**Kick-off: tracked duct cleaning robot**

Our dealers supply firms that clean air-conditioning ducts. They ask for a tethered tracked robot that brushes the duct, sucks up the loosened dust and shows the operator the work. We expect to build 150 a year. Dealers do the repairs, so tracks and motors must be replaceable with ordinary hand tools.

**Access**
- Drives in a duct 320 mm wide and 240 mm high with the brush lowered. Length without brush: at most 480 mm.
- One person lifts it into the duct: at most 12 kg.

**Driving**
- At least 9 m/min, and a pull of 147 N on tether and hose.
- Crosses 5 mm seams. Climbs from a level duct onto a 30 degree slope, and holds there without power.

**Brushing**
- Takes our 0.3 kg brushes: 12 mm bore, cross screw, M6 end screw.
- At least 0.7 N m at 400 rpm, with up to 30 N on the tip of the brush's shaft.
- The operator moves the brush's centre between 150 and 260 mm above the floor from the console. It stays put when power fails.

**Suction**
- The dealers' vacuum unit draws 35 l/s, and up to 0.2 bar when blocked, through a hose with a 40 mm cuff.
- Picks up over a width of at least 220 mm, with air at 18 m/s or more where it enters.

**Seeing**
- Live pictures, in complete darkness, of both the brush and the way ahead.

**Connections**
- The existing console gives 24 V and up to 250 W, and holds the motor drivers. Installed power in the robot: 135 W.
- The existing 15 m tether has 1 mm² power cores and a 14-contact connector with an M20 x 1 panel thread.

**Environment**
- Dry, fine dust. Motors and electronics must be closed against it.

**Cost**
- Aim for 2,500 euros in parts and labour, with no tooling that 150 robots a year can't carry.

---

**What the tether and the brush ask for**

The tether sets the drive. I choose pulleys of 33 teeth at 8 mm pitch, so their pitch radius is 42 mm. A pull of 147 N then takes 147 / 2 x 0.042 = 3.1 N m a side. Worm gearmotors of 3.3 N m at 38 rpm give 157 N and 38 x 0.264 = 10 m/min. The worm holds the robot on a slope without a brake.

The brush sets the arm. With the arm low, 30 N acts 341 mm ahead of the pivot, which makes 10.2 N m. Arm, head and camera add about 2.5 N m.

**Brush, suction and tracks in 480 mm**

The suction hood belongs in front, where the dust falls, so the brush has to reach over it. A pivot at the front of the body leaves at most some 230 mm of arm within the length limit. That arm must swing at least 27 degrees to move the brush by 110 mm. I put the pivot at the rear, 112 mm above the floor. The shaft's tip is then 342 mm away and needs about 19 degrees, so the brush changes its angle less.

The body is a closed tub between two track units. Each unit has an inner and an outer 6 mm aluminium plate, 44 mm apart. The inner plate rises into a carrying loop, which saves a bracket for the handle. If one loop takes all 103 N, its 6 x 12 mm bar sees about 103 x 100 / 8 / 144 = 9 MPa. Bare, the 6 mm edge is narrow in the hand, and with 10.5 kg on it could cut in or slip. So a 26 mm round acetal grip lies over the bar, held by two M3 screws, with 40 mm below it for the fingers. Its inner side is cut flat, flush with the plate, so that the lid lifts out between the loops. The model below still lacks a hood and a hose spigot that clear the slope, and enough hold on the floor to pull 147 N; I release it only when it has them all.

**Keeping track pull out of the gearbox**

A pulley straight on the gearmotor's 8 mm shaft would be cheapest. But the track's middle lies 30 mm out from the gearbox, so its bearings would take every pull and knock. Instead, a stainless drive shaft runs in a 6903 bearing in a sleeve on the inner plate and a 6800 bearing in the outer plate. A bronze Oldham coupling passes only torque and takes up 0.5 mm of offset. A lip seal in the sleeve keeps dust out of the tub.

The idler turns on two 6001 bearings. Its axle slides in both plates and is drawn back by two M3 screws. Acetal rollers carry the track between the pulleys. The outer flange of each pulley unscrews, so a dealer changes a track sideways with the outer plate off and the pulleys in place.

**Lifting the brush from inside the body**

A motor at the pivot would need about 13 N m and a lock, in a joint whose plates stand 22 mm apart. I use a vertical rod 54 mm ahead of the pivot, with a cross pin in slots in the arm. In the lowest position the pin works 57.5 mm along the arm, so the rod needs 12.7 / 0.0575 x cos 10° = about 220 N.

A 15 W gearmotor of 0.3 N m turns an M8 screw through three gears at 1:1. With thread friction of 0.15, each newton of thrust takes about 0.83 N mm, which gives some 330 N after gear losses. The M8 thread locks itself, so the arm stays up without power. Two end switches stop the rod 1.4 mm before its hard stops. The round rod is the only moving part that passes through the deck, and a wiper cleans it.

The arm is two 4 mm aluminium plates. At the root of their 14 mm high tongues, 30 N on the brush and the head's weight give about 6.5 N m, or 25 MPa before the notch effect of the 1 mm corners. The pin's bronze rollers press on bare aluminium at an estimated 300 MPa of line contact. That wear needs a test.

**A head that stays where it is set**

The 50 W brush gearmotor gives 0.8 N m at 450 rpm. It hangs in a bent cradle on a block that the head bolt clamps between the arm plates. The load asks for about 4 N m there. With 4 kN in the bolt, friction gives 4,000 x 2 x 0.15 x 0.0055 = 6.6 N m, provided that the faces stay free of paint. A dog-point screw also pins the head in line and at both ends of its range.

One motorised camera could look both ways, but not at once, and the operator needs both pictures live. Two fixed-focus cameras do the job: one on the arm, tilted by hand, and one on the deck. Infrared LEDs light the scene, at the price of colour.

**Air that keeps its speed**

A mouth of 7 x 250 mm takes 35 l/s at 20 m/s. Behind it the hood's neck is 153 mm wide inside, where the air would slow to 7 m/s and drop dust. Two strips narrow the way to 45 x 32.5 mm, which gives 24 m/s. A 32 mm tube then runs through the tub, so an O-ring at its nose holds the vacuum outside the electronics. The tube rises 2.5 degrees to the rear. Level, its hose spigot would foul the floor at the foot of a 30 degree slope.

**Made without tooling**

A cast body would be stiff and neat, but its pattern or die would have only 150 pieces a year to pay for it. The cost aim decides for laser-cut plates, folded sheet, and turned and milled bar. The tub is 2 mm stainless: it welds tight at the corners and takes pressed-in nuts. It is heavier than aluminium, but weight low down helps the tracks grip. Pulleys are sawn from toothed bar, and the track is a corded belt with standard 8M teeth. Motors, bearings, seals and the brush motor's band clamp are bought.

**Wires, assembly and service**

The drivers are in the console, and 30 m of 1 mm² wire loses only 0.8 V at a track motor's 1.5 A. In the tub, a terminal board gives every motor and camera its own plug. A gland grips the arm's cables, and a free loop behind it bends as the arm moves.

Track units go onto the tub first, then terminal board, lift unit and suction tube. The lid follows, with arm and deck camera already on it, and the hood goes on last. To open the tub, a dealer takes out the lift pin and six lid screws. Foam gaskets are squeezed from 2 to 1.4 mm against metal stops. Four screws free the hood's sole for cleaning.

**Check against the brief**

- Duct 320 x 240 mm: met. Width is 280 mm over the end screws; height is 214 mm with the arm low and its camera tilted fully up.
- Length: met, 423 mm at most.
- Mass: about 10.5 kg by estimate, inside 12; to be weighed.
- Speed: met, 10 m/min, or about 9.6 after the tether's loss.
- Pull of 147 N: missed on the floor, where 103 N of weight would need a friction coefficient of 1.4. The motors have only 7% to spare before track losses; to be tested. Even 12 kg would need 1.25, so I ask the buyer: are all the ducts steel, so that magnets under the tub could press the tracks down? Their hold on thin sheet would have to be tested, and their drag would take track motors of more torque, within the 135 W.
- Seams of 5 mm: to be tested. The track plates are only 6 mm up, so how far the track gives between its rollers has to be worked out, or the plates' edges raised. The hood's lip is 7 mm up, but it can touch the floor as the robot tips forward over a seam; the skids proposed below must cure that too.
- Slope of 30 degrees: missed with the hood on. Its lip touches where the floor bends by more than about 4 degrees. It comes off with two screws, without suction then. To keep suction, the hood must stand further forward and ride on skids, free to rise and tilt, with a flexible joint to the tube; its lift and its clearance to the brush have to be worked out. At the rear the hose's cuff, thicker than the bare spigot, still meets the floor, so the spigot must turn up more. Grip needs a coefficient of 0.58 even without tether drag; to be tested in dust. Holding is met by the worm, as far as the tracks grip.
- Brush drive and fit: met, 0.8 N m at 450 rpm, or about 420 after 1.3 V of tether loss, on a 12 mm shaft with a flat and an M6 thread.
- Brush height: met, about 135 to 285 mm with the head in line. Load of 30 N: met by the lift; slot wear and the brush motor's bearings to be tested.
- Pick-up: met on average, 250 mm wide and 20 m/s at 35 l/s. The tube lies off the middle, so the speed at the mouth's ends is to be tested. Below 31.5 l/s the mouth misses 18 m/s, so the vacuum unit's flow through the tube's 29 mm bore has to be worked out. The hood has no skirt, so it can't seal to the floor. Vacuum of 0.2 bar: to be tested.
- Pictures in darkness: both views provided, without colour; range to be tested.
- Power: met, 125 W of motors and 7 W for cameras. All motors at their rated currents draw about 150 W, which the console can give. Their peak limits add up to 13.5 A against the supply's 10 A, so the console must cap the sum.
- Connections: met, with a spigot for the 40 mm cuff and an M20 x 1 socket that uses 13 of its 14 contacts.
- Dust: to be tested. On the brush motor, only the output bearings are specified as sealed, so it must be ordered closed or get a cover.
- Hand-tool service: met for tracks and motors.
- Cost: not costed; parts, labour and any mould for the track's lugs must be priced against 2,500 euros before release. Tool-free sheet and bar work, standard belt teeth and bought gearmotors serve it.

design.py (build123d, millimetres) builds the pieces and their assembly, and ends with product, the parts list, where each made piece names the folder of its shop programs. Its other words: bodies: what moves as one, the first standing still; joins: how the copies of a body hold; joints: a tree, each at 0 in the pose drawn; stops: copies that meet at the end of a range; loops: pins that close a linkage; couples: gears, screws, belts and cables; followers: pushed along until they touch; rolls: how it runs on the floor; cables: drawn only; order: each copy with the way it comes from, and how far; show: about six seconds of the product at work; along: threaded on before the wire is fixed; yearly: how many are made in a year; spec: the ratings, loads, sizes and flows of such a product; drives: what moves each axis; tools: tool points with their payload. Part 1 of 4:

FILE: design.py
"""Tracked duct cleaning robot. x points forward, y to the robot's left, z up; the floor is z = 0."""
from functools import cache
from math import acos, atan2, cos, degrees, hypot, pi, radians, sin, tan

from build123d import *


RIGHT, LEFT = -1, 1
SIDES = (RIGHT, LEFT)
PITCH = {2.5: 0.45, 3: 0.5, 4: 0.7, 5: 0.8, 6: 1.0, 8: 1.25}  # metric coarse threads
CLEAR = {2.5: 2.7, 3: 3.4, 4: 4.5, 5: 5.3, 6: 6.4}  # clearance holes
SUNK_HEAD = {3: (5.6, 1.65), 4: (7.5, 2.2)}  # DIN 965 heads: diameter, height
SINK = {3: 6.5, 4: 8.6}  # DIN 74 A countersinks, in which those heads lie 0.1 under the face
CLINCH_HOLE, STANDOFF_HOLE = 5.4, 4.2  # M4 clinch nut, M3 clinch standoff
EDGE = 0.3  # lead-in on turned edges
SLIP, RUN, PRESS = 0.04, 0.1, 0.05  # play or interference, taken on the shaft; RUN leaves room for a coat or for a pressed bush to close
TIGHT, RING_TIGHT = 0.02, 0.01  # interference of small pins, and of bearing rings on k5 and in M6 seats

# Tracks
AXLE_Z, DRIVE_X, AXLE_SPAN = 46, 81, 168
IDLER_X = DRIVE_X - AXLE_SPAN
BELT_PITCH, BELT_TEETH, PULLEY_TEETH = 8, 75, 33  # 8M profile inside the track
PITCH_R = BELT_PITCH * PULLEY_TEETH / (2 * pi)
TRACK_W, LUGS, LUG_D, TRACK_BACK = 35, 84, 4, 1.6
TOOTH_H, TOOTH_R, TOOTH_FILLET, CORD_DEPTH = 3.38, 2.59, 0.76, 0.686  # HTD 8M tooth of ISO 13050
GROOVE_DEPTH, GROOVE_R, GROOVE_FLANK, GROOVE_FILLET = 3.6, 2.65, 7, 1  # its groove
PULLEY_D, PULLEY_W, FLANGE_D, FLANGE_T = 2 * (PITCH_R - CORD_DEPTH), 42, 87, 3
RING_SEAT_D, RING_SCREW_R, RING_SCREWS = 58, 33.5, 3
RIM_D, RIM_STEP, DISH_D, DISH_FLOOR_D = 75, 1, 69, 63
COVER_SEAT_D, COVER_BORE, COVER_SCREW_R, HUB_DEPTH = 70, 34, 22, 5
RECESS_D, RECESS_DEPTH = 52, 23.5
SEAT_D, KEY_W, KEY_L, KEY_SINK, KEYWAY_TO = 12, 4, 12, 2.5, 7.8  # DIN 6885 key
B6800, B6903, B6001, B626 = (10, 19, 5), (17, 30, 7), (12, 28, 8), (6, 19, 6)  # bore, outside, width
PLATE_T, INNER_Y, TRACK_GAP = 6, 80, 44
GAP_Y = INNER_Y + PLATE_T
OUTER_Y = GAP_Y + TRACK_GAP
PULLEY_Y = GAP_Y + (TRACK_GAP - PULLEY_W) / 2
PLATE_HALF, PLATE_UP, PLATE_DOWN, PLATE_END_R, PLATE_EDGE = 81.5, 49, 40, 31.5, 0.8
HANDLE_W, HANDLE_UP, GRIP_W, GRIP_H, GRIP_CORNER = 120, 108, 100, 47, 5  # the carrying loop and its window
HANDLE_BAR = HANDLE_UP - PLATE_UP - GRIP_H
HANDLE_Z = HANDLE_UP - HANDLE_BAR / 2
GRIP_D, GRIP_L, GRIP_AXIS, GRIP_PLAY, GRIP_EDGE, GRIP_THREAD_L = 26, 88, 8, 0.2, 3, 7.5  # the play is above and below the bar
GRIP_SCREWS = [(s * 30, HANDLE_Z) for s in SIDES]
SLOT_X, SLOT_L, SLOT_W = -85.5, 31, 9.3
AXLE_END_D, TENSION_SCREW_L, BEARING_LIP_D = 9, 40, 17
SPACER_D, SPACER_X, SPACER_Z = 8, 36, 32
SPACER_SEAT_D, SPACER_SEAT_L = 7.5, 1.5  # the spacers' ends dowel the plates to each other
SPACERS = [(x, z) for z in (SPACER_Z, -SPACER_Z) for x in (-SPACER_X, SPACER_X)]
UPPER_ROLLER_D, LOWER_ROLLER_D, ROLLER_PLAY, RING_PLAY = 18, 12, 0.2, 0.1

# Track drive
GEARBOX_L, GEARBOX_W, GEARBOX_T, GEARBOX_NOSE = 58, 40, 28, 18
CAN_D, CAN_L, CAN_OFFSET, CAN_DEPTH = 31, 57, 4.5, 16
MOTOR_SHAFT_D, MOTOR_SHAFT_L, MOTOR_FLATS, MOTOR_FLAT_L = 8, 12.5, 6, 10
COUPLING_D, COUPLING_L, COUPLING_SLOT_L, COUPLING_SLOT_W, COUPLING_EDGE = 20, 15, 11.5, MOTOR_FLATS + 0.05, 0.5
TENON_D, TENON_L, END_PLAY = 15, COUPLING_L - MOTOR_FLAT_L, 0.5
GEARBOX_HOLES = [(x, z) for x in (13, -29) for z in (14, -14)]
SEAL = (17, 24, 5)
SLEEVE_PILOT_D, SLEEVE_FLANGE_D, SLEEVE_FLANGE_T, SLEEVE_D, SLEEVE_L, SLEEVE_BORE = 26, 48, 4.5, 35, 23, 22
SLEEVE_SCREW_R, SLEEVE_SCREWS, SEAL_Z = 20.5, 3, 10.5
COUPLING_Y = INNER_Y + 0.5
SHAFT_Y = COUPLING_Y + MOTOR_FLAT_L + END_PLAY
SHAFT_COLLAR = GAP_Y + SLEEVE_L - SHAFT_Y
SHAFT_SEAT = PULLEY_Y + RECESS_DEPTH - SHAFT_Y
SHAFT_STEP = PULLEY_Y + PULLEY_W - HUB_DEPTH - 0.3 - SHAFT_Y
SHAFT_L = OUTER_Y + B6800[2] - 0.3 - SHAFT_Y
KEY_Z = (SHAFT_SEAT + SHAFT_STEP) / 2

# Body
TUB_HALF, TUB_BOTTOM, TUB_TOP, TUB_T, TUB_LIP, LEDGE_W = 102, 14, 70.6, 2, 18, 11
FLOOR_Z = TUB_BOTTOM + TUB_T
DECK_Z, LID_HALF, LID_T, GASKET_T, GASKET_END_W, GASKET_STOP_D = 74, 97.5, 2, 2, 7, 8
GASKET_GAP = DECK_Z - LID_T - TUB_TOP  # squeezes the foam by 30%
TUB_SCREWS = [(-56, z) for z in (14, -14)]
LID_SCREWS = [(x, s * (INNER_Y - 11)) for s in SIDES for x in (-88, 0, 88)]
TUBE_D, TUBE_WALL, TUBE_Y, TUBE_Z, TUBE_L = 32, 1.5, 31, 36.5, 236
TUBE_RISE = 2.5  # to the rear, so that the spigot clears the foot of a 30 degree slope
TUBE_FLANGE_T, TUBE_SCREW_Y = 3, 27
TUBE_NOSE, TUBE_LEAD_IN = 9, (0.6, 1.5)  # it stands out of the front wall, into the hood's port; depth and length of its taper
SPIGOT_D, SPIGOT_L, SPIGOT_SOCKET_L = 40, 36, 24  # it stands left of the middle, where the tube has passed the lift
BEAD_D, BEAD_NOSE_D, BEAD_NOSE_L, BEAD_BACK_L = 42.5, 37.5, 6, 4
BLOCK_REAR, BLOCK_FRONT, BLOCK_HALF, BLOCK_H, BLOCK_NOSE_R = -122.5, -13, 29.5, 28, 15.5
WAY_REAR, WAY_W, WAY_H, LID_WAY_REAR = -108, 26, 21.5, -83  # cable way under the rear block
SOCKET_Z, SOCKET_THREAD, SOCKET_D, SOCKET_OUT, SOCKET_IN, LOCK_SCREW_X, LOCK_SCREW_L = 88.5, 20, 25, 11, 16, -114, 20
SOCKET_BORE, SOCKET_ROOM_L = 17, 32  # for that length the cable way is deeper, so that the wired insert lines up behind the shell
SOCKET_ROOM_H = SOCKET_Z - DECK_Z + SOCKET_BORE / 2 + 0.5
LOOM_X, LOOM_Z, LOOM_GLAND, GROMMET_RIM = -95, 88, (16, 1.5, 8, 19, 17), 1.8  # gland: thread, pitch, thread's length, flats, height
CORD_D, LEAD_WIRE_D, LIFT_WIRE_D, POWER_LOOM_D, TWIN_HALF = 3, 2, 1.6, 8, 0.6
LOOM_CORD_X, LOOM_LEADS_X = -1.7, 1.3  # camera cord and brush leads, from the middle of the loom
LOOM_CORDS = [(LOOM_CORD_X, 0, CORD_D), *[(LOOM_LEADS_X, s * TWIN_HALF * LEAD_WIRE_D, LEAD_WIRE_D) for s in SIDES]]
BLOCK_SCREWS = [(x, s * 22) for x in (-32, -108.5) for s in SIDES]
TONGUE_REAR, TONGUE_HALF, BLOCK_RECESS_HALF = -114, 27.5, 17.5
BOARD_X, BOARD_Y, BOARD_L, BOARD_W, BOARD_T, BOARD_LIFT = -63.5, -23, 38, 74, 1.6, 6
BOARD_HOLES = [(a * (BOARD_L / 2 - 4), b * (BOARD_W / 2 - 4)) for a in SIDES for b in SIDES]
VH, XH = (3.96, 0, 8.5, 16.5), (2.5, 2.4, 5.8, 9.8)  # JST plugs: pitch, length beyond the pins, width, mated height
MOTORS = ("left track", "brush", "lift", "right track")
PLUGS = {"tether power": (-4.5, 6, VH, 10), "tether video": (-14.5, 23, XH, 3), "arm camera": (-14.5, 9.5, XH, 4), "deck camera": (-14.5, -5.5, XH, 4),
         **{motor: (6.5, 24.5 - 9.5 * k, VH, 2) for k, motor in enumerate(MOTORS)}}  # on the terminal board

# Hood
HOOD_HALF, HOOD_BACK, HOOD_FRONT, HOOD_TOP, HOOD_R, HOOD_T = 130, 141.5, 176, 45.5, 29.5, 2
NECK_HALF, SOLE_Z, SOLE_T, SOLE_CORNER = 79, 7, 4, (113, 104)
WALL_T, HOOD_LUG_HALF, HOOD_LUG_TOP, HOOD_SCREW_Y, HOOD_SCREW_Z = 2.5, 54, 66, 18, 60
MOUTH_W, THROAT_W, THROAT_T = 7, 45, 1.5  # 35 l/s pass the mouth at 20 m/s and the throat at 24
PORT_D, PORT_BORE, PORT_SOCKET_L, PORT_COWL_L, PORT_GASKET_D = 40, TUBE_D + 0.4, TUBE_NOSE + 0.5, 10, 38
PORT_SEAL, PORT_SEAL_Z, PORT_GROOVE = (TUBE_D, 2.5), 4.5, (36, 3.2)  # the groove's diameter and width squeeze the O-ring by 20%
SOLE_BOSS_D, SOLE_BOSS_L, SOLE_THREAD_L = 10, 12, 7.5

# Arm: u runs along it from the pivot, v square to it
PIVOT_X, PIVOT_Z, ARM_ANGLE = -69, 112, 28
ARM_T, ARM_GAP, ARM_TOP, ARM_BOTTOM, ARM_TAIL_R, ARM_EDGE = 4, 22, 28.5, -5.5, 12, 0.5
ARM_HALF = ARM_GAP / 2 + ARM_T
ARM_BACK, ARM_NOSE_U, ARM_STEP_U = ((-12, 14.5), (15.5, ARM_TOP)), 149, 135
TONGUE_V, TONGUE_W, TONGUE_END_R = 4.5, 14, 13.5
ARM_SLOT, ARM_SLOT_V, ARM_SLOT_W = (49, 82.5), 15.5, 11
ARM_SCREW, CAMERA_U, HEAD_U, CRADLE_SCREWS = (107, 8), 193, 217, (240, 281)
SUPPORT_R, SUPPORT_T, SUPPORT_SINK, SUPPORT_SEAT_HALF, SUPPORT_SCREW_X = 18, 8, 3, 18.2, 10
PIVOT_D, BUSH_D, BUSH_L, BUSH_FLANGE, ARM_HUB_D, ARM_HUB_SEAT = 8, 10, 10, (14, 1), 20, 14
SUPPORT_Y = ARM_HALF + BUSH_FLANGE[1] + 0.2
SUPPORT_H = PIVOT_Z - (DECK_Z + BLOCK_H - SUPPORT_SINK)
SUPPORT_SCREWS = [(PIVOT_X + a * SUPPORT_SCREW_X, s * (SUPPORT_Y + SUPPORT_T / 2)) for s in SIDES for a in SIDES]
WRAP_D, WRAP_WALL, WRAP_PITCH, WRAP_GAP = 9, 0.7, 9.5, 0.8
WRAP_Y = ARM_HALF + WRAP_D / 2  # the loom crosses to the outside of the left plate, where the camera's tail swings past it
TIE_U, TIE_Y, TIE_V, TIE_HOLE_V, TIE_HOLE_D, TIE_W, TIE_T = 104, 18.8, 30.5, 22.5, 4, 2.5, 1
CLIP_U, CLIP_V, CLIP_SCREW_V, CLIP_W, CLIP_TAB_T = 133.5, 32, 21.5, 9, 1.5
WRAP_PATH = [(-12, 0, 15), (-1, 0, 25), (15, 1, 31), (38, 7, 33.3), (59, 15, 33.4), (82, TIE_Y, 32), (TIE_U, TIE_Y, TIE_V),
             (CLIP_U - CLIP_W / 2 - 0.5, WRAP_Y, CLIP_V)]
WRAP_START_ANGLE = 50

# Lift
ROD_X, ROD_D, ROD_CROWN, ROD_FLAT, LIFT_DOWN, LIFT_UP = -15, 18, 9.5, 8, 22.5, 17.5
LIFT_PIN_Z = PIVOT_Z + (ROD_X - PIVOT_X) * tan(radians(ARM_ANGLE)) + ARM_SLOT_V / cos(radians(ARM_ANGLE))
LIFT_PIN_D, LIFT_PIN_HEAD, LIFT_PIN_COLLAR = 7, (10, 4), (12, 1.6)  # journal; flats and height; diameter and thickness
LIFT_PIN_RELIEF, LIFT_PIN_THREAD_L, SLEEVE_PLAY = (3.8, 1.6), 7, 0.1  # diameter and length; the play is at each end of each sleeve
MODULE, PINION_TEETH, IDLER_TEETH, BACKLASH, GEAR_W, GEAR_Z, GEAR_LINE = 1, 18, 22, 0.08, 6, 17.5, -42
GEAR_SPAN = MODULE * (PINION_TEETH + IDLER_TEETH) / 2
PINION_HUB_D, PINION_HUB_END, PINION_SET_Z, GEAR_BORE, GEAR_FLAT, IDLER_PIN_D = 14, 10.5, 8.2, 6, 2.5, 5
CASE_H, CASE_POCKET, CASE_REAR, CASE_SEAT_Z = 22, 12.5, -26, 14
CASE_LEFT = 14.5  # beside the suction tube
CASE_OUTLINE = [(CASE_REAR, CASE_LEFT), (CASE_REAR, -15), (-19, -15), (16, -46.5), (50, -46.5), (50, CASE_LEFT)]
CASE_SCREWS = [(16, 8), (-8, -17), (43, 0)]
CASE_TOP = FLOOR_Z + CASE_H
PINION_L = FLOOR_Z + CASE_SEAT_Z - GEAR_Z
LIFT_MOTOR_D, LIFT_GEARBOX_L, LIFT_CAN_D, LIFT_CAN_L, LIFT_PILOT_D, LIFT_SCREW_R = 36, 27, 28, 38, 22, 14
COLUMN_D, COLUMN_H, COLUMN_PILOT, COLUMN_FLANGE_D, COLUMN_FLANGE_T = 24, 75, 2, 41, 3.5
COLUMN_SCREW_R, COLUMN_SCREW_TURN = 16.5, -25  # turned so that a straight driver passes the cam pin
COLUMN_BORE, COLUMN_LIP_D, COLUMN_SEAL_Z, RING_GROOVE_W, RING_GROOVE_DEPTH = 18.5, 17, 60.2, 2, 1.2
GUIDE_BUSH, WIPER = (ROD_D, 20, 10), (ROD_D, 22, 3)  # bore, outside, length
WIPER_Z = COLUMN_H - WIPER[2]
GUIDE_BUSH_Z = WIPER_Z - GUIDE_BUSH[2]
LEAD_D, LEAD, LEAD_L, NUT_FOOT, NUT_L, NUT_SEAT_D = 8, PITCH[8], 63, 8, 18, 13
NUT_Z = CASE_TOP + 3 + LIFT_DOWN
ROD_L = round(LIFT_PIN_Z + ROD_CROWN - NUT_Z - NUT_FOOT, 1)
ROD_PIN_Z = LIFT_PIN_Z - NUT_Z - NUT_FOOT
CAM_PIN_D, CAM_PIN_L, CAM_PIN_R = 3, 12, 5
CAM_PIN_Z = NUT_Z + NUT_FOOT / 2
SWITCH_BOARD_Z, SWITCH_BOARD_L, SWITCH_BOARD_W, SWITCH_SCREW_Y, SWITCH_SCREW_Z = 27, 64, 23, 7, 32
SWITCH_LEAD = 3.5  # each switch opens 1.4 before the pin ends its slot, and is then pressed 1 further
SWITCH_Z = (CAM_PIN_Z - LIFT_DOWN + SWITCH_LEAD, CAM_PIN_Z + LIFT_UP - SWITCH_LEAD)
SWITCH_PLUG_Z = sum(SWITCH_Z) / 2  # on the back of the switch board
CAP_D, CAP_H, CAP_BORE, CAP_SCREW_R, CAP_SCREWS = 48, 38, 34, 20, 3
CAP_SEAL = (45.2, 1.15)  # rebate for a 45 x 1.5 O-ring

# Head
CRADLE_U, CRADLE_V, CRADLE_T, CRADLE_NOSE, HEAD_DROOP = (231, 288), (-3.5, 13), 2.5, 22.5, 3  # sheet thick enough to countersink
CRADLE_SINK = 7.8  # two thirds of the sheet deep; the heads stand 0.3 proud
CRADLE_PLAY, BRACKET_PLAY = 0.25, 0.35  # a side, with room for coats and bending; the screws draw the thin cheeks in
TAIL_PLAY, FORK_PLAY = 0.05, 0.05  # a side; all faces that the head bolt clamps, on block and arm plates, are masked and stay bare
HEAD_WASHER = (5.3, 9, 1)  # serrated conical washers under the bolt's head and nut, drawn pressed flat
HEAD_RANGE = [-6, 11.5]
LOCK_R, LOCK_SPREAD, LOCK_DOG, LOCK_HOLE = 9, 21, (2.5, 2), (2.6, 3)  # a dog-point screw in the left plate locks the head; diameters and lengths
LOCK_SETTINGS = {0: LOCK_SPREAD, HEAD_RANGE[0]: -LOCK_SPREAD, HEAD_RANGE[1]: 180 + LOCK_SPREAD}  # head angle: the plate's hole that lines up there
BRUSH_MOTOR_D, BRUSH_AXIS_DROP, BRUSH_PILOT_D, BRUSH_SCREW_R = 43, 27, 25, 17.5
BRUSH_MOTOR_RINGS = (0, 8, 30, 41, 105.5, 116)  # flange, ring gear, adapter, can, end bell
BRUSH_PLUG, BRUSH_PLUG_SINK, BRUSH_PLUG_TURN = (3.96, 0, 8, 10), 0.5, 55  # on the end bell, to the left of the top
BRUSH_SHAFT_D, BRUSH_SHAFT_L = 12, 48
BRUSH_PIN_D, BRUSH_PIN_Z, BRUSH_FLAT, BRUSH_FLAT_L, BRUSH_FLAT_Z = 3, 9, 5, 10, 35
BRUSH_SHAFT_Z = CRADLE_T + 0.5
CLAMP_W, CLAMP_T, CLAMP_EYE_T, CLAMP_EYE_R = 22, 1, 6, 10.5
CLAMP_SLIT, CLAMP_LUG_T, CLAMP_LUG_W, CLAMP_SCREW_Y = 3, 3, 11, 29  # its own screw draws it shut on the left side
HEAD_TAIL, HEAD_BLOCK_H, HEAD_BLOCK_CHAMFER = 12.5, 12.5, 1.6
HEAD_POCKET = (248, 273, 22, 10)  # from, to, width, depth

# Cameras
CAMERA_D, ARM_CAMERA_L, DECK_CAMERA_L, CAMERA_FLAT, CAMERA_TILT = 30, 77, 102, 14.5, 9.5
ARM_CAMERA_SCREWS, DECK_CAMERA_SCREWS = (-28.5, -50.5), (-36, -66)  # from the front face
CAMERA_SEAT, CAMERA_ROOM_D, CAMERA_TAIL_BORE, CAMERA_END_T = (25, 5.5), 23, 13, 3
BEZEL_D, BEZEL_T, BEZEL_EDGE, BEZEL_FLOOR, BEZEL_SEAL, BEZEL_SCREW_L = 28, 4, 0.8, 0.5, (27.3, 2), 20
LED_R, LED_STEP, LED_BOARD_D, LENS_D, DOME_D, DOME_Z, CAMERA_POST_L = 8.8, 50, 22.6, 12, 10, 2, 9  # M12 lens
MODULE_PLUG, CAMERA_GLAND = (2.9, 6, 4), (10, 1, 5, 12, 6.5)
GLAND_SEAT_Y, GLAND_SEAT_Z, GLAND_SEAT_W = 13.5, -ARM_CAMERA_L / 2, 20  # on the arm camera's left side, above the tilt bolt
BRACKET_L, BRACKET_TOP, BRACKET_LIP, BRACKET_FOOT, BRACKET_T = 70, 22.5, 17, -7.5, 1.5
BRACKET_CHEEK, ARC_SLOT_R, ARC_SLOT_W = (20, 11), 8.2, 3.6
DECK_CAMERA_X, DECK_CAMERA_Y, DECK_POST_D, DECK_POST_L = 109.5, 40, 12, 19.5
DECK_CORD_X = -27


def polar(r, angle, x=0.0, y=0.0):
    return x + r * cos(radians(angle)), y + r * sin(radians(angle))


def ring_of(r, count, start=0.0, x=0.0, y=0.0):
    return [polar(r, start + 360 * k / count, x, y) for k in range(count)]


IDLER_GEAR_AT, LIFT_MOTOR_AT = polar(GEAR_SPAN, GEAR_LINE), polar(2 * GEAR_SPAN, GEAR_LINE)
CAP_AT = (ROD_X + LIFT_MOTOR_AT[0], LIFT_MOTOR_AT[1])
LIFT_MOTOR_SCREWS = ring_of(LIFT_SCREW_R, 4, GEAR_LINE + 45, *LIFT_MOTOR_AT)
COLUMN_SCREWS = ring_of(COLUMN_SCREW_R, 2, COLUMN_SCREW_TURN)
PLATE_LOCK_HOLES = [polar(LOCK_R, at, HEAD_U, TONGUE_V) for at in LOCK_SETTINGS.values()]
BLOCK_LOCK_HOLES = [polar(LOCK_R, at - setting, HEAD_U, TONGUE_V) for setting, at in LOCK_SETTINGS.items()]
CRADLE_BEND = Pos(CRADLE_U[1], 0, CRADLE_V[0] - CRADLE_T) * Rot(0, 90 + HEAD_DROOP, 0)
BRUSH_FACE = CRADLE_BEND * Pos(BRUSH_AXIS_DROP, 0, CRADLE_T)  # z along the brush shaft, x downward
HEAD_BOLT_AT = (BRUSH_FACE.inverse() * Pos(HEAD_U, 0, TONGUE_V)).position
UPSIDE_DOWN, REARWARD = Rot(180, 0, 0), Rot(0, -90, 0)
ON_MIN = (Align.CENTER, Align.CENTER, Align.MIN)


# Sketches and cutters that many pieces use
def half_section(points):
    """A closed outline of (radius, z), to revolve about z."""
    with BuildSketch(Plane.XZ) as section:
        with BuildLine():
            Polyline(*points, close=True)
        make_face()
    return section.sketch


def stepped(outside, bore=(), start=0.0, edge=EDGE):
    """The half section of a turned piece from its steps (diameter, z where it ends), with a lead-in on each outside corner."""
    def stairs(steps):
        return [(d / 2, z) for (d, end), begin in zip(steps, [start] + [s[1] for s in steps]) for z in (begin, end)]

    corners = stairs(outside) + stairs(bore or [(0, outside[-1][1])])[::-1]
    if corners[-1] != corners[0]:
        corners = [c for k, c in enumerate(corners) if c != corners[k - 1]]
    points = []
    for k, corner in enumerate(corners):
        here = Vector(corner)
        back, on = Vector(corners[k - 1]) - here, Vector(corners[(k + 1) % len(corners)]) - here
        if corner[0] and edge and on.cross(back).Z > 0 and min(back.length, on.length) > 2.2 * edge:
            points += [tuple(here + way.normalized() * edge)[:2] for way in (back, on)]
        else:
            points.append(corner)
    return half_section(points)


def rounded(corners):
    """A face from its corners (x, y, radius)."""
    with BuildSketch() as outline:
        with BuildLine():
            Polyline(*[c[:2] for c in corners], close=True)
        make_face()
        for x, y, radius in corners:
            if radius:
                fillet(outline.vertices().sort_by_distance((x, y, 0))[0], radius)
    return outline.sketch


def bent_strip(corners, thickness, radii=None):
    """The section of bent sheet along its middle line; each bend has an inside radius of one thickness unless radii says otherwise."""
    points = [Vector(c) for c in corners]
    ways = [(b - a).normalized() for a, b in zip(points, points[1:])]
    walls = []
    for hand in (1, -1):
        wall = []
        for k, point in enumerate(points):
            a, b = ways[max(k - 1, 0)], ways[min(k, len(ways) - 1)]
            shift = Vector(-a.Y - b.Y, a.X + b.X) * (hand * thickness / 2 / (1 + a.dot(b)))
            turn = a.cross(b).Z * hand
            inside = (radii or {}).get(k, thickness)
            wall.append((*tuple(point + shift)[:2], 0 if abs(turn) < 1e-6 else inside if turn > 0 else inside + thickness))
        walls.append(wall)
    return rounded(walls[0] + walls[1][::-1])


@cache
def drilled(d, depth, sink=0.0):
    """A drilled hole that runs down from z = 0, with the drill's point and a 90 degree countersink."""
    mouth = [(sink / 2, 0), (d / 2, (d - sink) / 2)] if sink else [(d / 2, 0)]
    with BuildPart() as hole:
        revolve(half_section([(0, 0), *mouth, (d / 2, -depth), (0, -depth - 0.3 * d)]), Axis.Z)
    return hole.part


def tap_drill_depth(d, depth):
    return depth + 3 * PITCH[d]


@cache
def tapped(d, depth):
    """A blind thread that runs down from z = 0, with its tapping drill beyond it."""
    core, end = (d - PITCH[d]) / 2, tap_drill_depth(d, depth)
    with BuildPart() as hole:
        revolve(half_section([(0, 0), (d / 2, 0), (d / 2, -depth), (core, -depth), (core, -end), (0, -end - 0.6 * core)]), Axis.Z)
    return hole.part


def facing(point, way):
    """A place on a face whose outward normal is way."""
    return Location(Plane(point, z_dir=way))


def make_ring(bore, outside, width, edge=0.0):
    with BuildPart() as ring:
        revolve(stepped([(outside, width)], [(bore, width)], edge=edge), Axis.Z)
    return ring.part


# Track plates: x forward, y up from the axles, z outward on the right side
def track_plate_outline(handle):
    foot = PLATE_HALF - (PLATE_DOWN - PLATE_END_R)
    with BuildSketch() as outline:
        Polygon((-foot, -PLATE_DOWN), (foot, -PLATE_DOWN), (PLATE_HALF, -PLATE_END_R), (PLATE_HALF, PLATE_UP),
                (-PLATE_HALF, PLATE_UP), (-PLATE_HALF, -PLATE_END_R), align=None)
        SlotCenterToCenter(2 * PLATE_HALF, 2 * PLATE_END_R)
        blends = [(foot, -PLATE_DOWN, 9), (PLATE_HALF, -PLATE_END_R, 6), (PLATE_HALF, PLATE_END_R, 6), (PLATE_HALF, PLATE_UP, 9)]
        if handle:
            Rectangle(HANDLE_W, HANDLE_UP, align=(Align.CENTER, Align.MIN))
            blends += [(HANDLE_W / 2, PLATE_UP, 10), (HANDLE_W / 2, HANDLE_UP, 12)]
        for x, y, radius in blends:
            fillet([outline.vertices().sort_by_distance((s * x, y, 0))[0] for s in SIDES], radius)
    return outline.sketch


def tension_slot():
    rear, front, half = SLOT_X - SLOT_L / 2, SLOT_X + SLOT_L / 2, SLOT_W / 2
    return rounded([(rear, -half, 4.5), (front, -half, 2), (front, half, 2), (rear, half, 4.5)])


def track_plate_blank(handle):
    """The laser-cut plate."""
    with BuildSketch() as blank:
        add(track_plate_outline(handle))
        add(tension_slot(), mode=Mode.SUBTRACT)
        if handle:
            with Locations((0, PLATE_UP + GRIP_H / 2)):
                RectangleRounded(GRIP_W, GRIP_H, GRIP_CORNER, mode=Mode.SUBTRACT)
    return blank.sketch


TENSION_HOLE = (-PLATE_HALF - PLATE_END_R, 0, PLATE_T / 2)
TENSION_HOLE_L = SLOT_X - SLOT_L / 2 - TENSION_HOLE[0] + 2


def make_outer_plate(side=RIGHT):
    with BuildPart() as plate:
        extrude(track_plate_blank(False), PLATE_T)
        chamfer(plate.faces().sort_by(Axis.Z)[-1].outer_wire().edges(), PLATE_EDGE)
        with Locations((DRIVE_X, 0)):
            Hole(BEARING_LIP_D / 2)
            add(drilled(BEARING_LIP_D, 1, B6800[1] + 2 * EDGE), rotation=(180, 0, 0), mode=Mode.SUBTRACT)
            Cylinder((B6800[1] - RING_TIGHT) / 2, B6800[2], align=ON_MIN, mode=Mode.SUBTRACT)
        with Locations(*[(x, y, PLATE_T) for x, y in SPACERS]):
            add(drilled(CLEAR[4], PLATE_T, SINK[4]), mode=Mode.SUBTRACT)
        with Locations(*[Pos(x, y) * UPSIDE_DOWN for x, y in SPACERS]):
            Hole(SPACER_SEAT_D / 2, SPACER_SEAT_L)
        with Locations(facing(TENSION_HOLE, (-1, 0, 0))):
            add(drilled(CLEAR[3], TENSION_HOLE_L), mode=Mode.SUBTRACT)
        if side == LEFT:
            mirror(about=Plane.XY, mode=Mode.REPLACE)
    return plate.part


INNER_PLATE_SINKS = TUB_SCREWS + [(DRIVE_X + x, y) for x, y in GEARBOX_HOLES]
SLEEVE_HOLES = ring_of(SLEEVE_SCREW_R, SLEEVE_SCREWS, 0, DRIVE_X)


def make_inner_plate(side=RIGHT):
    with BuildPart() as plate:
        extrude(track_plate_blank(True), PLATE_T)
        chamfer(plate.faces().sort_by(Axis.Z)[-1].outer_wire().edges(), PLATE_EDGE)
        with Locations((DRIVE_X, 0, PLATE_T)):  # seat of the bearing sleeve
            add(drilled(SLEEVE_PILOT_D, PLATE_T, SLEEVE_PILOT_D + 2 * EDGE), mode=Mode.SUBTRACT)
        with Locations(*SLEEVE_HOLES):
            Hole(3 / 2)
        with Locations(*[Pos(x, y) * UPSIDE_DOWN for x, y in GRIP_SCREWS]):
            add(drilled(CLEAR[3], PLATE_T, SINK[3]), mode=Mode.SUBTRACT)
        with Locations(*[(x, y, PLATE_T) for x, y in INNER_PLATE_SINKS]):
            add(drilled(CLEAR[4], PLATE_T, SINK[4]), mode=Mode.SUBTRACT)
        with Locations(*[Pos(x, y) * UPSIDE_DOWN for x, y in SPACERS]):
            add(drilled(CLEAR[4], PLATE_T, SINK[4]), mode=Mode.SUBTRACT)
        with Locations(*[(x, y, PLATE_T) for x, y in SPACERS]):
            Hole(SPACER_SEAT_D / 2, SPACER_SEAT_L)
        with Locations(facing(TENSION_HOLE, (-1, 0, 0))):
            add(drilled(CLEAR[3], TENSION_HOLE_L), mode=Mode.SUBTRACT)
        if side == LEFT:
            mirror(about=Plane.XY, mode=Mode.REPLACE)
    return plate.part


def make_outer_plate_right():
    return make_outer_plate(RIGHT)


def make_outer_plate_left():
    return make_outer_plate(LEFT)


def make_inner_plate_right():
    return make_inner_plate(RIGHT)


def make_inner_plate_left():
    return make_inner_plate(LEFT)


def make_handle_grip():
    """x runs along the loop's bar, which lies in the slot, and z outward from the plate's inner face; the flat there lets the lid pass."""
    with BuildSketch() as outline:
        with Locations((0, GRIP_AXIS)):
            Circle(GRIP_D / 2)
        Rectangle(2 * GRIP_D, GRIP_D, align=(Align.CENTER, Align.MAX), mode=Mode.SUBTRACT)
        fillet([v for v in outline.vertices() if v.Y < 0.01], GRIP_EDGE)
    with BuildPart() as grip:
        extrude(Plane.YZ * outline.sketch, GRIP_L / 2, both=True)
        ends = grip.faces().sort_by(Axis.X)
        chamfer(ends[0].edges() + ends[-1].edges(), GRIP_EDGE / 2)
        Box(2 * GRIP_L, HANDLE_BAR + 2 * GRIP_PLAY, 2 * PLATE_T, mode=Mode.SUBTRACT)
        with Locations(*[Pos(x, 0, PLATE_T) * UPSIDE_DOWN for x, _ in GRIP_SCREWS]):
            add(tapped(3, GRIP_THREAD_L), mode=Mode.SUBTRACT)
    return grip.part


SPACER_L, SPACER_END_L, SPACER_THREAD_L = TRACK_GAP + 2 * SPACER_SEAT_L, SPACER_SEAT_L + 0.2, 9


def make_spacer(steps, thread_l):
    """A round spacer, tapped M4 at both ends."""
    with BuildPart() as spacer:
        revolve(stepped(steps), Axis.Z)
        with Locations(Pos(0, 0, steps[-1][1]), UPSIDE_DOWN):
            add(tapped(4, thread_l), mode=Mode.SUBTRACT)
    return spacer.part


def make_plate_spacer():
    end = SPACER_SEAT_D - SLIP
    return make_spacer([(end, SPACER_END_L), (SPACER_D, SPACER_L - SPACER_END_L), (end, SPACER_L)], SPACER_THREAD_L)


def make_upper_roller():
    return make_ring(SPACER_D + ROLLER_PLAY, UPPER_ROLLER_D, TRACK_GAP - 0.6, EDGE)


def make_lower_roller():
    return make_ring(SPACER_D + ROLLER_PLAY, LOWER_ROLLER_D, TRACK_GAP - 0.6, EDGE)


# Pulleys: z outward from the inner face, with a groove and the keyway at +x
RING_HOLES, COVER_HOLES = ring_of(RING_SCREW_R, RING_SCREWS), ring_of(COVER_SCREW_R, RING_SCREWS, 60)
RING_THREAD_L = 8
TEETH_END, HUB_END = PULLEY_W - FLANGE_T, PULLEY_W - HUB_DEPTH


@cache
def toothed_section():
    """The section of HTD 8M pulley bar."""
    tip = PULLEY_D / 2
    centre = tip - GROOVE_DEPTH + GROOVE_R
    with BuildSketch() as groove:
        with BuildLine():
            feet = [polar(GROOVE_R, s * (90 + GROOVE_FLANK), centre) for s in SIDES]
            mouth = [polar(GROOVE_DEPTH, s * GROOVE_FLANK, *foot) for s, foot in zip(SIDES, feet)]
            ThreePointArc(feet[0], (centre - GROOVE_R, 0), feet[1])
            Polyline(feet[0], *mouth, feet[1])
        make_face()
    with BuildSketch() as section:
        Circle(tip)
        with PolarLocations(0, PULLEY_TEETH):
            add(groove.sketch, mode=Mode.SUBTRACT)
        fillet([v for v in section.vertices() if hypot(v.X, v.Y) > tip - 0.01], GROOVE_FILLET)
    return section.sketch


def make_pulley(middle):
    """Toothed bar with a seat for each flange, round a middle that runs from the hub's end to the inner face."""
    seat, cover, beyond = RING_SEAT_D / 2 - SLIP, COVER_SEAT_D / 2, FLANGE_D / 2
    rim = [(seat - EDGE, 0), (seat, EDGE), (seat, FLANGE_T), (beyond, FLANGE_T), (beyond, TEETH_END),
           (cover + EDGE, TEETH_END), (cover, TEETH_END - EDGE), (cover, HUB_END)]
    with BuildPart() as pulley:
        extrude(toothed_section(), TEETH_END)
        revolve(half_section(rim + middle), Axis.Z, mode=Mode.INTERSECT)
        with Locations(*[Pos(x, y, FLANGE_T) * UPSIDE_DOWN for x, y in RING_HOLES], *[Pos(x, y, HUB_END) for x, y in COVER_HOLES]):
            add(tapped(3, RING_THREAD_L), mode=Mode.SUBTRACT)
    return pulley.part


def make_drive_pulley():
    bore = SEAT_D / 2
    with BuildPart() as pulley:
        add(make_pulley([(bore + EDGE, HUB_END), (bore, HUB_END - EDGE), (bore, RECESS_DEPTH + EDGE), (bore + EDGE, RECESS_DEPTH),
                         (RECESS_D / 2, RECESS_DEPTH), (RECESS_D / 2, EDGE), (RECESS_D / 2 + EDGE, 0)]))
        Box(KEYWAY_TO, KEY_W, PULLEY_W, align=(Align.MIN, Align.CENTER, Align.MIN), mode=Mode.SUBTRACT)
    return pulley.part


IDLER_BORE = 24


def make_idler_pulley():
    seat, wide, bore = (B6001[1] - RING_TIGHT) / 2, B6001[2], IDLER_BORE / 2
    return make_pulley([(seat + EDGE, HUB_END), (seat, HUB_END - EDGE), (seat, HUB_END - wide), (bore, HUB_END - wide), (bore, HUB_DEPTH + wide),
                        (seat, HUB_DEPTH + wide), (seat, HUB_DEPTH + EDGE), (seat + EDGE, HUB_DEPTH), (RECESS_D / 2, HUB_DEPTH),
                        (RECESS_D / 2, EDGE), (RECESS_D / 2 + EDGE, 0)])


def make_pulley_cover():
    """The dished outer flange; with it off, the track slides on and off sideways."""
    bore, seat, rim, step = COVER_BORE / 2, COVER_SEAT_D / 2 - SLIP, FLANGE_D / 2, PULLEY_W - RIM_STEP
    with BuildPart() as cover:
        revolve(half_section([(bore, HUB_END), (seat - EDGE, HUB_END), (seat, HUB_END + EDGE), (seat, TEETH_END), (rim - EDGE, TEETH_END),
                              (rim, TEETH_END + EDGE), (rim, PULLEY_W - 0.8), (rim - 0.8, PULLEY_W), (RIM_D / 2, PULLEY_W), (RIM_D / 2 - RIM_STEP, step),
                              (DISH_D / 2, step), (DISH_FLOOR_D / 2, TEETH_END), (bore, TEETH_END)]), Axis.Z)
        with Locations(*[(x, y, TEETH_END) for x, y in COVER_HOLES]):
            Hole(CLEAR[3] / 2)
    return cover.part


def make_pulley_flange():
    with BuildPart() as flange:
        with BuildSketch():
            Circle(FLANGE_D / 2)
            Circle(RING_SEAT_D / 2 + 0.1, mode=Mode.SUBTRACT)
        extrude(amount=FLANGE_T)
        with Locations(*[Pos(x, y) * UPSIDE_DOWN for x, y in RING_HOLES]):
            add(drilled(CLEAR[3], FLANGE_T, SINK[3]), mode=Mode.SUBTRACT)
    return flange.part


# The track's pitch line runs clockwise, seen from the right, over two rollers and both pulleys
ROLLER_PITCH_R = UPPER_ROLLER_D / 2 + TOOTH_H + CORD_DEPTH
WHEELS = [(DRIVE_X, 0, PITCH_R), (IDLER_X, 0, PITCH_R), (-SPACER_X, SPACER_Z, ROLLER_PITCH_R), (SPACER_X, SPACER_Z, ROLLER_PITCH_R)]


@cache
def track_runs():
    """For each wheel: the angles at which the track meets and leaves it, the length wrapped, and the straight that follows."""
    normals, straights = [], []
    for (x0, y0, r0), (x1, y1, r1) in zip(WHEELS, WHEELS[1:] + WHEELS[:1]):
        span = hypot(x1 - x0, y1 - y0)
        normals.append(degrees(atan2(y1 - y0, x1 - x0) + acos((r0 - r1) / span)))
        straights.append((span ** 2 - (r0 - r1) ** 2) ** 0.5)
    return [(normals[k - 1] % 360, normals[k], radians((normals[k - 1] - normals[k]) % 360) * WHEELS[k][2], straights[k]) for k in range(len(WHEELS))]


TRACK_L = sum(wrapped + straight for _, _, wrapped, straight in track_runs())
FIRST_TOOTH = radians(track_runs()[0][0] - 90) * PITCH_R
IDLER_PHASE = -90 - degrees((FIRST_TOOTH - sum(track_runs()[0][2:])) % (TRACK_L / BELT_TEETH) / PITCH_R) - 90


def on_track(s, out):
    """The point s along the pitch line and out beyond it."""
    s %= TRACK_L
    for (x, y, r), (meets, leaves, wrapped, straight) in zip(WHEELS, track_runs()):
        if s <= wrapped:
            return polar(r + out, meets - degrees(s / r), x, y)
        if s <= wrapped + straight:
            return polar(s - wrapped, leaves - 90, *polar(r + out, leaves, x, y))
        s -= wrapped + straight


def track_loop(out):
    with BuildSketch() as loop:
        with BuildLine():
            s = 0
            for _, _, wrapped, straight in track_runs():
                ThreePointArc(*[on_track(s + wrapped * f, out) for f in (0, 0.5, 1)])
                Line(on_track(s + wrapped, out), on_track(s + wrapped + straight + 1e-9, out))
                s += wrapped + straight
        make_face()
    return loop.sketch


def track_teeth():
    """What the track encloses: round teeth that flare into their root fillets, with a short land between them."""
    pitch, crown, root = TRACK_L / BELT_TEETH, TOOTH_R - TOOTH_H - CORD_DEPTH, -CORD_DEPTH - TOOTH_FILLET
    flank = [polar(TOOTH_R, 0, 0, crown), *[polar(TOOTH_FILLET, angle, TOOTH_R + TOOTH_FILLET, root) for angle in (135, 90)]]
    with BuildSketch() as inside:
        with BuildLine():
            for at in (FIRST_TOOTH + k * pitch for k in range(BELT_TEETH)):
                behind, ahead = ([on_track(at + hand * along, out) for along, out in flank] for hand in SIDES)
                ThreePointArc(*behind)
                ThreePointArc(behind[0], on_track(at, crown - TOOTH_R), ahead[0])
                ThreePointArc(*ahead)
                Line(ahead[-1], on_track(at + pitch - flank[-1][0], -CORD_DEPTH))
        make_face()
    return inside.sketch


def make_track():
    with BuildPart() as track:
        with BuildSketch():
            add(track_loop(TRACK_BACK))
            add(track_teeth(), mode=Mode.SUBTRACT)
            with Locations(*[on_track(k * TRACK_L / LUGS, AXLE_Z - LUG_D / 2 - PITCH_R) for k in range(LUGS)]):
                Circle(LUG_D / 2)
        extrude(amount=TRACK_W / 2, both=True)
    return track.part


SHAFT_THREAD_L, SHAFT_COLLAR_D = 12, 21


def key_outline(z=0.0):
    with BuildSketch(Plane.XZ) as outline:
        with Locations((0, z)):
            SlotOverall(KEY_L, KEY_W, rotation=90)
    return outline.sketch


def make_drive_shaft():
    """The tenon at z = 0 lies in the coupling's cross slot."""
    with BuildPart() as shaft:
        revolve(stepped([(TENON_D, TENON_L), (B6903[0] + RING_TIGHT, SHAFT_COLLAR), (SHAFT_COLLAR_D, SHAFT_SEAT), (SEAT_D - SLIP, SHAFT_STEP),
                         (B6800[0] - RING_TIGHT, SHAFT_L)]), Axis.Z)
        with Locations(*[(s * (MOTOR_FLATS + TENON_D) / 2, 0) for s in SIDES]):
            Box(TENON_D, TENON_D, 2 * TENON_L, mode=Mode.SUBTRACT)
        with Locations((0, 0, SHAFT_L)):
            add(tapped(6, SHAFT_THREAD_L), mode=Mode.SUBTRACT)
        extrude(Pos(0, SEAT_D / 2 - KEY_SINK) * key_outline(KEY_Z), KEY_W, dir=(0, 1, 0), mode=Mode.SUBTRACT)
    return shaft.part


def coupling_slot():
    with BuildSketch() as slot:
        RectangleRounded(COUPLING_SLOT_L, COUPLING_SLOT_W, 2.6)
    return slot.sketch


def make_drive_coupling():
    """Oldham coupling: it slides 0.5 either way along the motor's two flats, and square to that on the drive shaft's tenon."""
    with BuildPart() as coupling:
        revolve(stepped([(COUPLING_D, COUPLING_L)]), Axis.Z)
        extrude(coupling_slot(), MOTOR_FLAT_L, mode=Mode.SUBTRACT)
        with Locations((0, 0, COUPLING_L)):
            Box(COUPLING_SLOT_W, 2 * COUPLING_D, 2 * (TENON_L + END_PLAY), mode=Mode.SUBTRACT)
        chamfer(coupling.faces().sort_by(Axis.Z)[0].inner_wires()[0].edges(), EDGE)
        with Locations(*[Pos(s * COUPLING_SLOT_W / 2, 0, COUPLING_L) * Rot(0, 45, 0) for s in SIDES]):  # lead-in for the tenon
            Box(COUPLING_EDGE * 2 ** 0.5, 2 * COUPLING_D, COUPLING_EDGE * 2 ** 0.5, mode=Mode.SUBTRACT)
    return coupling.part


def make_key():
    with BuildPart() as key:
        extrude(key_outline(), KEY_W, dir=(0, 1, 0))
    return key.part


def make_distance_ring():
    """Clamps the drive pulley from the inner ring of the outer bearing."""
    length = OUTER_Y - PULLEY_Y - HUB_END
    with BuildPart() as ring:
        revolve(stepped([(18, length - 1.2), (12.8, length)], [(B6800[0] + RING_PLAY, length)]), Axis.Z)
    return ring.part


def make_bearing_sleeve():
    with BuildPart() as sleeve:
        revolve(stepped([(SLEEVE_PILOT_D - SLIP, 0), (SLEEVE_FLANGE_D, SLEEVE_FLANGE_T), (SLEEVE_D, SLEEVE_L)],
                        [(SLEEVE_BORE, SEAL_Z), (SEAL[1], SLEEVE_L - B6903[2]), (B6903[1] - RING_TIGHT, SLEEVE_L)], start=0.5 - PLATE_T), Axis.Z)
        with Locations(*ring_of(SLEEVE_SCREW_R, SLEEVE_SCREWS)):
            Hole(CLEAR[3] / 2)
    return sleeve.part


AXLE_L = TRACK_GAP + 2 * PLATE_T - 0.4
AXLE_CROSS = (PLATE_T / 2 - 0.2, AXLE_L - PLATE_T / 2 + 0.2)
AXLE_COLLAR_D, AXLE_SEAT_L = 15, (AXLE_L - (HUB_END - HUB_DEPTH - 2 * B6001[2]) + RUN) / 2


def make_idler_axle():
    end, seat = PLATE_T - 0.05, B6001[0] + RING_TIGHT
    with BuildPart() as axle:
        revolve(stepped([(AXLE_END_D, end), (seat, AXLE_SEAT_L), (AXLE_COLLAR_D, AXLE_L - AXLE_SEAT_L), (seat, AXLE_L - end),
                         (AXLE_END_D, AXLE_L)]), Axis.Z)
        with Locations(*[facing((0, 0, z), (1, 0, 0)) for z in AXLE_CROSS]):
            Hole(3 / 2)
    return axle.part


IDLER_RING_D, IDLER_RING_L = 16, PULLEY_Y + HUB_DEPTH - GAP_Y - 0.15


def make_idler_ring():
    return make_ring(B6001[0] + RING_PLAY, IDLER_RING_D, IDLER_RING_L, EDGE)


def make_track_gearmotor():
    """Worm gearmotor: the output's axis is z, the mounting face z = 0, and the motor lies toward -x."""
    with BuildPart() as motor:
        with BuildSketch():
            with Locations((GEARBOX_NOSE - GEARBOX_L / 2, 0)):
                RectangleRounded(GEARBOX_L, GEARBOX_W, 4)
        extrude(amount=-GEARBOX_T)
        with Locations(facing((GEARBOX_NOSE - GEARBOX_L, -CAN_OFFSET, -CAN_DEPTH), (-1, 0, 0))):
            Cylinder(CAN_D / 2, CAN_L, align=ON_MIN)
        Hole(MOTOR_SHAFT_D / 2, 20)
        with Locations(*GEARBOX_HOLES):
            Hole(4 / 2, 10)
    return motor.part


def make_motor_shaft(d, length, flat, flat_l, inside, flats=1):
    """A gearmotor's output, from the mounting face at z = 0, with its first flat toward +y."""
    with BuildPart() as shaft:
        revolve(stepped([(d, length)], start=-inside), Axis.Z)
        with PolarLocations(0, flats), Locations((0, flat, length - flat_l)):
            Box(d, d, flat_l, align=(Align.CENTER, Align.MIN, Align.MIN), mode=Mode.SUBTRACT)
    return shaft.part


# Body: these pieces are drawn in the robot's own frame
def tube_height(x):
    return TUBE_Z + (TUB_HALF - x) * tan(radians(TUBE_RISE))


TUBE_FLANGE_Z = tube_height(-TUB_HALF - TUBE_FLANGE_T / 2)
TUBE_SCREWS = [(TUBE_Y + s * TUBE_SCREW_Y, TUBE_FLANGE_Z) for s in SIDES]

def make_tub():
    """A folded pan with a lip for the lid's gasket on each side wall; the side walls close between the end walls."""
    # The corner seams and reliefs are welded shut before coating; they are drawn as folded
    bend, gap = 2 * TUB_T, 0.25
    side, end, low, high, wall_z = INNER_Y - TUB_T / 2, TUB_HALF - TUB_T / 2, TUB_BOTTOM + TUB_T / 2, TUB_TOP - TUB_T / 2, TUB_BOTTOM + bend
    lip = INNER_Y - TUB_LIP
    end_wall = rounded([(-INNER_Y, wall_z, 0), (INNER_Y, wall_z, 0), (INNER_Y, TUB_TOP, bend), (-INNER_Y, TUB_TOP, bend)])
    with BuildPart() as tub:
        extrude(Plane.YZ * bent_strip([(-lip, high), (-side, high), (-side, low), (side, low), (side, high), (lip, high)], TUB_T),
                TUB_HALF - TUB_T - gap, both=True)
        with Locations(*[(s * TUB_HALF, 0, TUB_BOTTOM) for s in SIDES]):  # corner reliefs
            Box(2 * bend, 2 * INNER_Y, 2 * bend, mode=Mode.SUBTRACT)
        extrude(Plane.XZ * bent_strip([(-end, wall_z + 1), (-end, low), (end, low), (end, wall_z + 1)], TUB_T), INNER_Y - bend, both=True)
        for s in SIDES:
            extrude(Plane.YZ.offset(s * TUB_HALF) * end_wall, TUB_T, dir=(-s, 0, 0))
        with BuildSketch(Plane.XY.offset(TUB_TOP)):
            with Locations(*LID_SCREWS):
                Circle(CLINCH_HOLE / 2)
        extrude(amount=-TUB_T, mode=Mode.SUBTRACT)
        with BuildSketch(Plane.XY.offset(TUB_BOTTOM)):
            with Locations(*[(ROD_X + x, y) for x, y in CASE_SCREWS]):
                Circle(CLEAR[4] / 2)
            with Locations(*[(BOARD_X + x, BOARD_Y + y) for x, y in BOARD_HOLES]):
                Circle(STANDOFF_HOLE / 2)
        extrude(amount=TUB_T, mode=Mode.SUBTRACT)
        with BuildSketch(Plane.XZ):
            with Locations((DRIVE_X, AXLE_Z)):
                Circle(6)
                with Locations(*GEARBOX_HOLES):
                    Circle(CLEAR[4] / 2)
            with Locations(*[(x, AXLE_Z + z) for x, z in TUB_SCREWS]):
                Circle(CLINCH_HOLE / 2)
        extrude(amount=INNER_Y, both=True, mode=Mode.SUBTRACT)
        for end, nuts in ((1, [(s * HOOD_SCREW_Y, HOOD_SCREW_Z) for s in SIDES]), (-1, TUBE_SCREWS)):
            with BuildSketch(Plane.YZ.offset(end * TUB_HALF)):
                with Locations((TUBE_Y, tube_height(end * (TUB_HALF - TUB_T / 2)))):
                    Circle(TUBE_D / 2 + 0.25)
                with Locations(*nuts):
                    Circle(CLINCH_HOLE / 2)
            extrude(amount=-end * TUB_T, mode=Mode.SUBTRACT)
    return tub.part


def make_tub_ledge():
    # Welded flush into the top of each end wall, between the side lips, so that the lid's gasket has a seat all round
    with BuildPart() as ledge:
        with BuildSketch():
            RectangleRounded(LEDGE_W, 2 * (INNER_Y - TUB_LIP - RUN), 0.5)
        extrude(amount=TUB_T)
    return ledge.part


CAP_HOLES = ring_of(CAP_SCREW_R, CAP_SCREWS)
DECK_POSTS = [(DECK_CAMERA_X + z, DECK_CAMERA_Y) for z in DECK_CAMERA_SCREWS]
DECK_CORD_HOLE = 15  # passes the cord's plug


def make_lid():
    with BuildPart() as lid:
        with BuildSketch():
            RectangleRounded(2 * LID_HALF, 2 * INNER_Y - 1.6, 4)
            with Locations((-LID_HALF, 0)):  # this tongue shuts the cable way under the rear block
                RectangleRounded(2 * (-LID_HALF - TONGUE_REAR), 2 * TONGUE_HALF, 4)
            with Locations(*LID_SCREWS, *SUPPORT_SCREWS, *BLOCK_SCREWS):
                Circle(CLEAR[4] / 2, mode=Mode.SUBTRACT)
            with Locations(*DECK_POSTS, *[(CAP_AT[0] + x, CAP_AT[1] + y) for x, y in CAP_HOLES]):
                Circle(CLEAR[3] / 2, mode=Mode.SUBTRACT)
            with Locations(CAP_AT):
                Circle(CAP_BORE / 2, mode=Mode.SUBTRACT)
            with Locations((DECK_CORD_X, DECK_CAMERA_Y)):
                Circle(DECK_CORD_HOLE / 2, mode=Mode.SUBTRACT)
            with Locations((ROD_X, 0)):
                Circle(WAY_W / 2, mode=Mode.SUBTRACT)
            add(rounded([(LID_WAY_REAR, -WAY_W / 2, 6), (ROD_X, -WAY_W / 2, 0), (ROD_X, WAY_W / 2, 0), (LID_WAY_REAR, WAY_W / 2, 6)]), mode=Mode.SUBTRACT)
        extrude(amount=LID_T)
    return lid.part


def make_lid_gasket():
    with BuildPart() as gasket:
        with BuildSketch():
            RectangleRounded(2 * LID_HALF, 2 * (INNER_Y - 2 * TUB_T), 4)
            RectangleRounded(2 * (LID_HALF - GASKET_END_W), 2 * (INNER_Y - TUB_LIP), 4, mode=Mode.SUBTRACT)
            with Locations(*LID_SCREWS):
                Circle(GASKET_STOP_D / 2, mode=Mode.SUBTRACT)
        extrude(amount=GASKET_T)
    return gasket.part


def make_gasket_stop():
    """Lies in the gasket under each lid screw, which so clamps metal."""
    return make_ring(CLEAR[4], GASKET_STOP_D, GASKET_GAP)


BLOCK_THREAD_L, LOCK_SCREW_CLEAR_L, WAY_FRONT = 11, 12, ROD_X - 9
BLOCK_BORE, BLOCK_BORE_EDGE, BLOCK_RELIEF_D, BLOCK_RELIEF_L = COLUMN_D + 0.2, 0.8, 26, WAY_H + 0.5  # the O-ring passes the cable way unsqueezed


def rear_block_outline():
    with BuildSketch() as outline:
        add(rounded([(BLOCK_REAR, -BLOCK_HALF, 2), (BLOCK_FRONT, -BLOCK_HALF, 2), (BLOCK_FRONT, BLOCK_HALF, 2), (BLOCK_REAR, BLOCK_HALF, 2)]))
        with Locations((ROD_X, 0)):
            Circle(BLOCK_NOSE_R)
        fillet([outline.vertices().sort_by_distance((BLOCK_FRONT, s * BLOCK_NOSE_R, 0))[0] for s in SIDES], 7)
    return outline.sketch


def cable_way(front=WAY_FRONT):
    """The pocket that takes the switch board and the looms."""
    return rounded([(WAY_REAR, -WAY_W / 2, 6.5), (front, -WAY_W / 2, 6.5), (front, WAY_W / 2, 6.5), (WAY_REAR, WAY_W / 2, 6.5)])


def socket_room():
    return cable_way(WAY_REAR + SOCKET_ROOM_L)


def block_recess(inset=0.0):
    """Takes the block's gasket; the block stands on the two rails beside it."""
    rear, half = TONGUE_REAR + 0.5 + inset, BLOCK_RECESS_HALF - inset
    return rounded([(rear, -half, 6.5), (ROD_X + 25, -half, 6.5), (ROD_X + 25, half, 6.5), (rear, half, 6.5)])


def make_block_gasket():
    with BuildPart() as gasket:
        with BuildSketch():
            add(block_recess(0.2))
            add(rear_block_outline(), mode=Mode.INTERSECT)
            add(cable_way(), mode=Mode.SUBTRACT)
            with Locations((ROD_X - WAY_W / 2, 0)):
                SlotCenterToCenter(WAY_W, WAY_W, mode=Mode.SUBTRACT)
        extrude(amount=GASKET_T)
    return gasket.part


def make_rear_block():
    """Carries the arm supports and the tether socket; z = 0 is the deck."""
    axis_z = SOCKET_Z - DECK_Z
    with BuildPart() as block:
        extrude(rear_block_outline(), BLOCK_H)
        extrude(cable_way(), WAY_H, mode=Mode.SUBTRACT)
        extrude(socket_room(), SOCKET_ROOM_H, mode=Mode.SUBTRACT)
        extrude(block_recess(), GASKET_GAP, mode=Mode.SUBTRACT)
        with Locations((PIVOT_X, 0, BLOCK_H)):  # seat of the arm supports
            Box(2 * SUPPORT_SEAT_HALF, 2 * BLOCK_HALF, 2 * SUPPORT_SINK, mode=Mode.SUBTRACT)
        with Locations(Pos(ROD_X, 0) * UPSIDE_DOWN):
            Hole(BLOCK_RELIEF_D / 2, BLOCK_RELIEF_L)
        with Locations(Pos(ROD_X, 0, BLOCK_RELIEF_L) * UPSIDE_DOWN):
            add(drilled(BLOCK_BORE, BLOCK_H, BLOCK_BORE + 2 * BLOCK_BORE_EDGE), mode=Mode.SUBTRACT)
        with Locations(facing((LOOM_X, BLOCK_HALF, LOOM_Z - DECK_Z), (0, LEFT, 0))):  # M16 x 1.5 for the loom's gland; its core passes the plugs
            Hole(LOOM_GLAND[0] / 2, BLOCK_HALF - WAY_W / 2)
        with Locations(*SUPPORT_SCREWS):
            Hole(CLEAR[4] / 2)
        with Locations(*[Pos(x, y) * UPSIDE_DOWN for x, y in BLOCK_SCREWS]):
            add(tapped(4, BLOCK_THREAD_L), mode=Mode.SUBTRACT)
        with Locations(facing((BLOCK_REAR, 0, axis_z), (1, 0, 0))):  # M20 x 1 for the tether socket
            Cylinder(SOCKET_THREAD / 2, SOCKET_IN + 1, align=ON_MIN, mode=Mode.SUBTRACT)
            Cylinder((SOCKET_THREAD - 1) / 2, SOCKET_IN + 3, align=ON_MIN, mode=Mode.SUBTRACT)
        with Locations(facing((LOCK_SCREW_X, 0, axis_z), (0, 1, 0))):
            Hole(3 / 2)
        with Locations(*[facing((LOCK_SCREW_X, s * BLOCK_HALF, axis_z), (0, s, 0)) for s in SIDES]):
            add(drilled(CLEAR[3], LOCK_SCREW_CLEAR_L), mode=Mode.SUBTRACT)
    return block.part


def make_tether_socket():
    with BuildPart() as socket:
        revolve(stepped([(SOCKET_THREAD, 0), (SOCKET_D, 3), (SOCKET_D - 2, SOCKET_OUT)], [(0, 3), (SOCKET_BORE, SOCKET_OUT)], start=-SOCKET_IN, edge=0.6), Axis.Z)
        with Locations(*[(x, y, 3) for x, y in ring_of(6, 10) + ring_of(2.5, 4)]):
            Cylinder(0.6, 6, align=ON_MIN)
    return socket.part


def make_grommet(hole, wall, flange):
    """Slit at one side, so that it closes round a cord whose plug has passed the hole; z = 0 is the outer face of the wall."""
    with BuildPart() as grommet:
        revolve(stepped([(hole + 1.6, -wall), (hole, 0), (flange, GROMMET_RIM)], [(CORD_D, GROMMET_RIM)], start=-wall - 1.5, edge=0), Axis.Z)
        chamfer([face.outer_wire().edge() for face in (grommet.faces().sort_by(Axis.Z)[k] for k in (0, -1))], EDGE)
    return grommet.part


def make_gland(size, cords=((0, 0, CORD_D),)):
    """Its cap squeezes a slit seal on the cords, each (x, y, diameter); z = 0 is the outer face of the wall."""
    thread, _, thread_l, flats, height = size
    with BuildPart() as gland:
        revolve(stepped([(thread, 0), (flats - 0.5, height)], start=-thread_l, edge=0.8), Axis.Z)
        extrude(hexagon(flats), 0.3 * height)
        for x, y, d in cords:
            with Locations((x, y)):
                Hole(d / 2)
    return gland.part


def make_suction_tube():
    """z runs rearward from the face of the tub's front wall; the tapered nose slides into the O-ring of the hood's port."""
    outside, bore, (depth, length) = TUBE_D / 2, TUBE_D / 2 - TUBE_WALL, TUBE_LEAD_IN
    with BuildPart() as tube:
        revolve(half_section([(bore, -TUBE_NOSE), (outside - depth, -TUBE_NOSE), (outside, length - TUBE_NOSE), (outside, TUBE_L), (bore, TUBE_L)]), Axis.Z)
    return tube.part
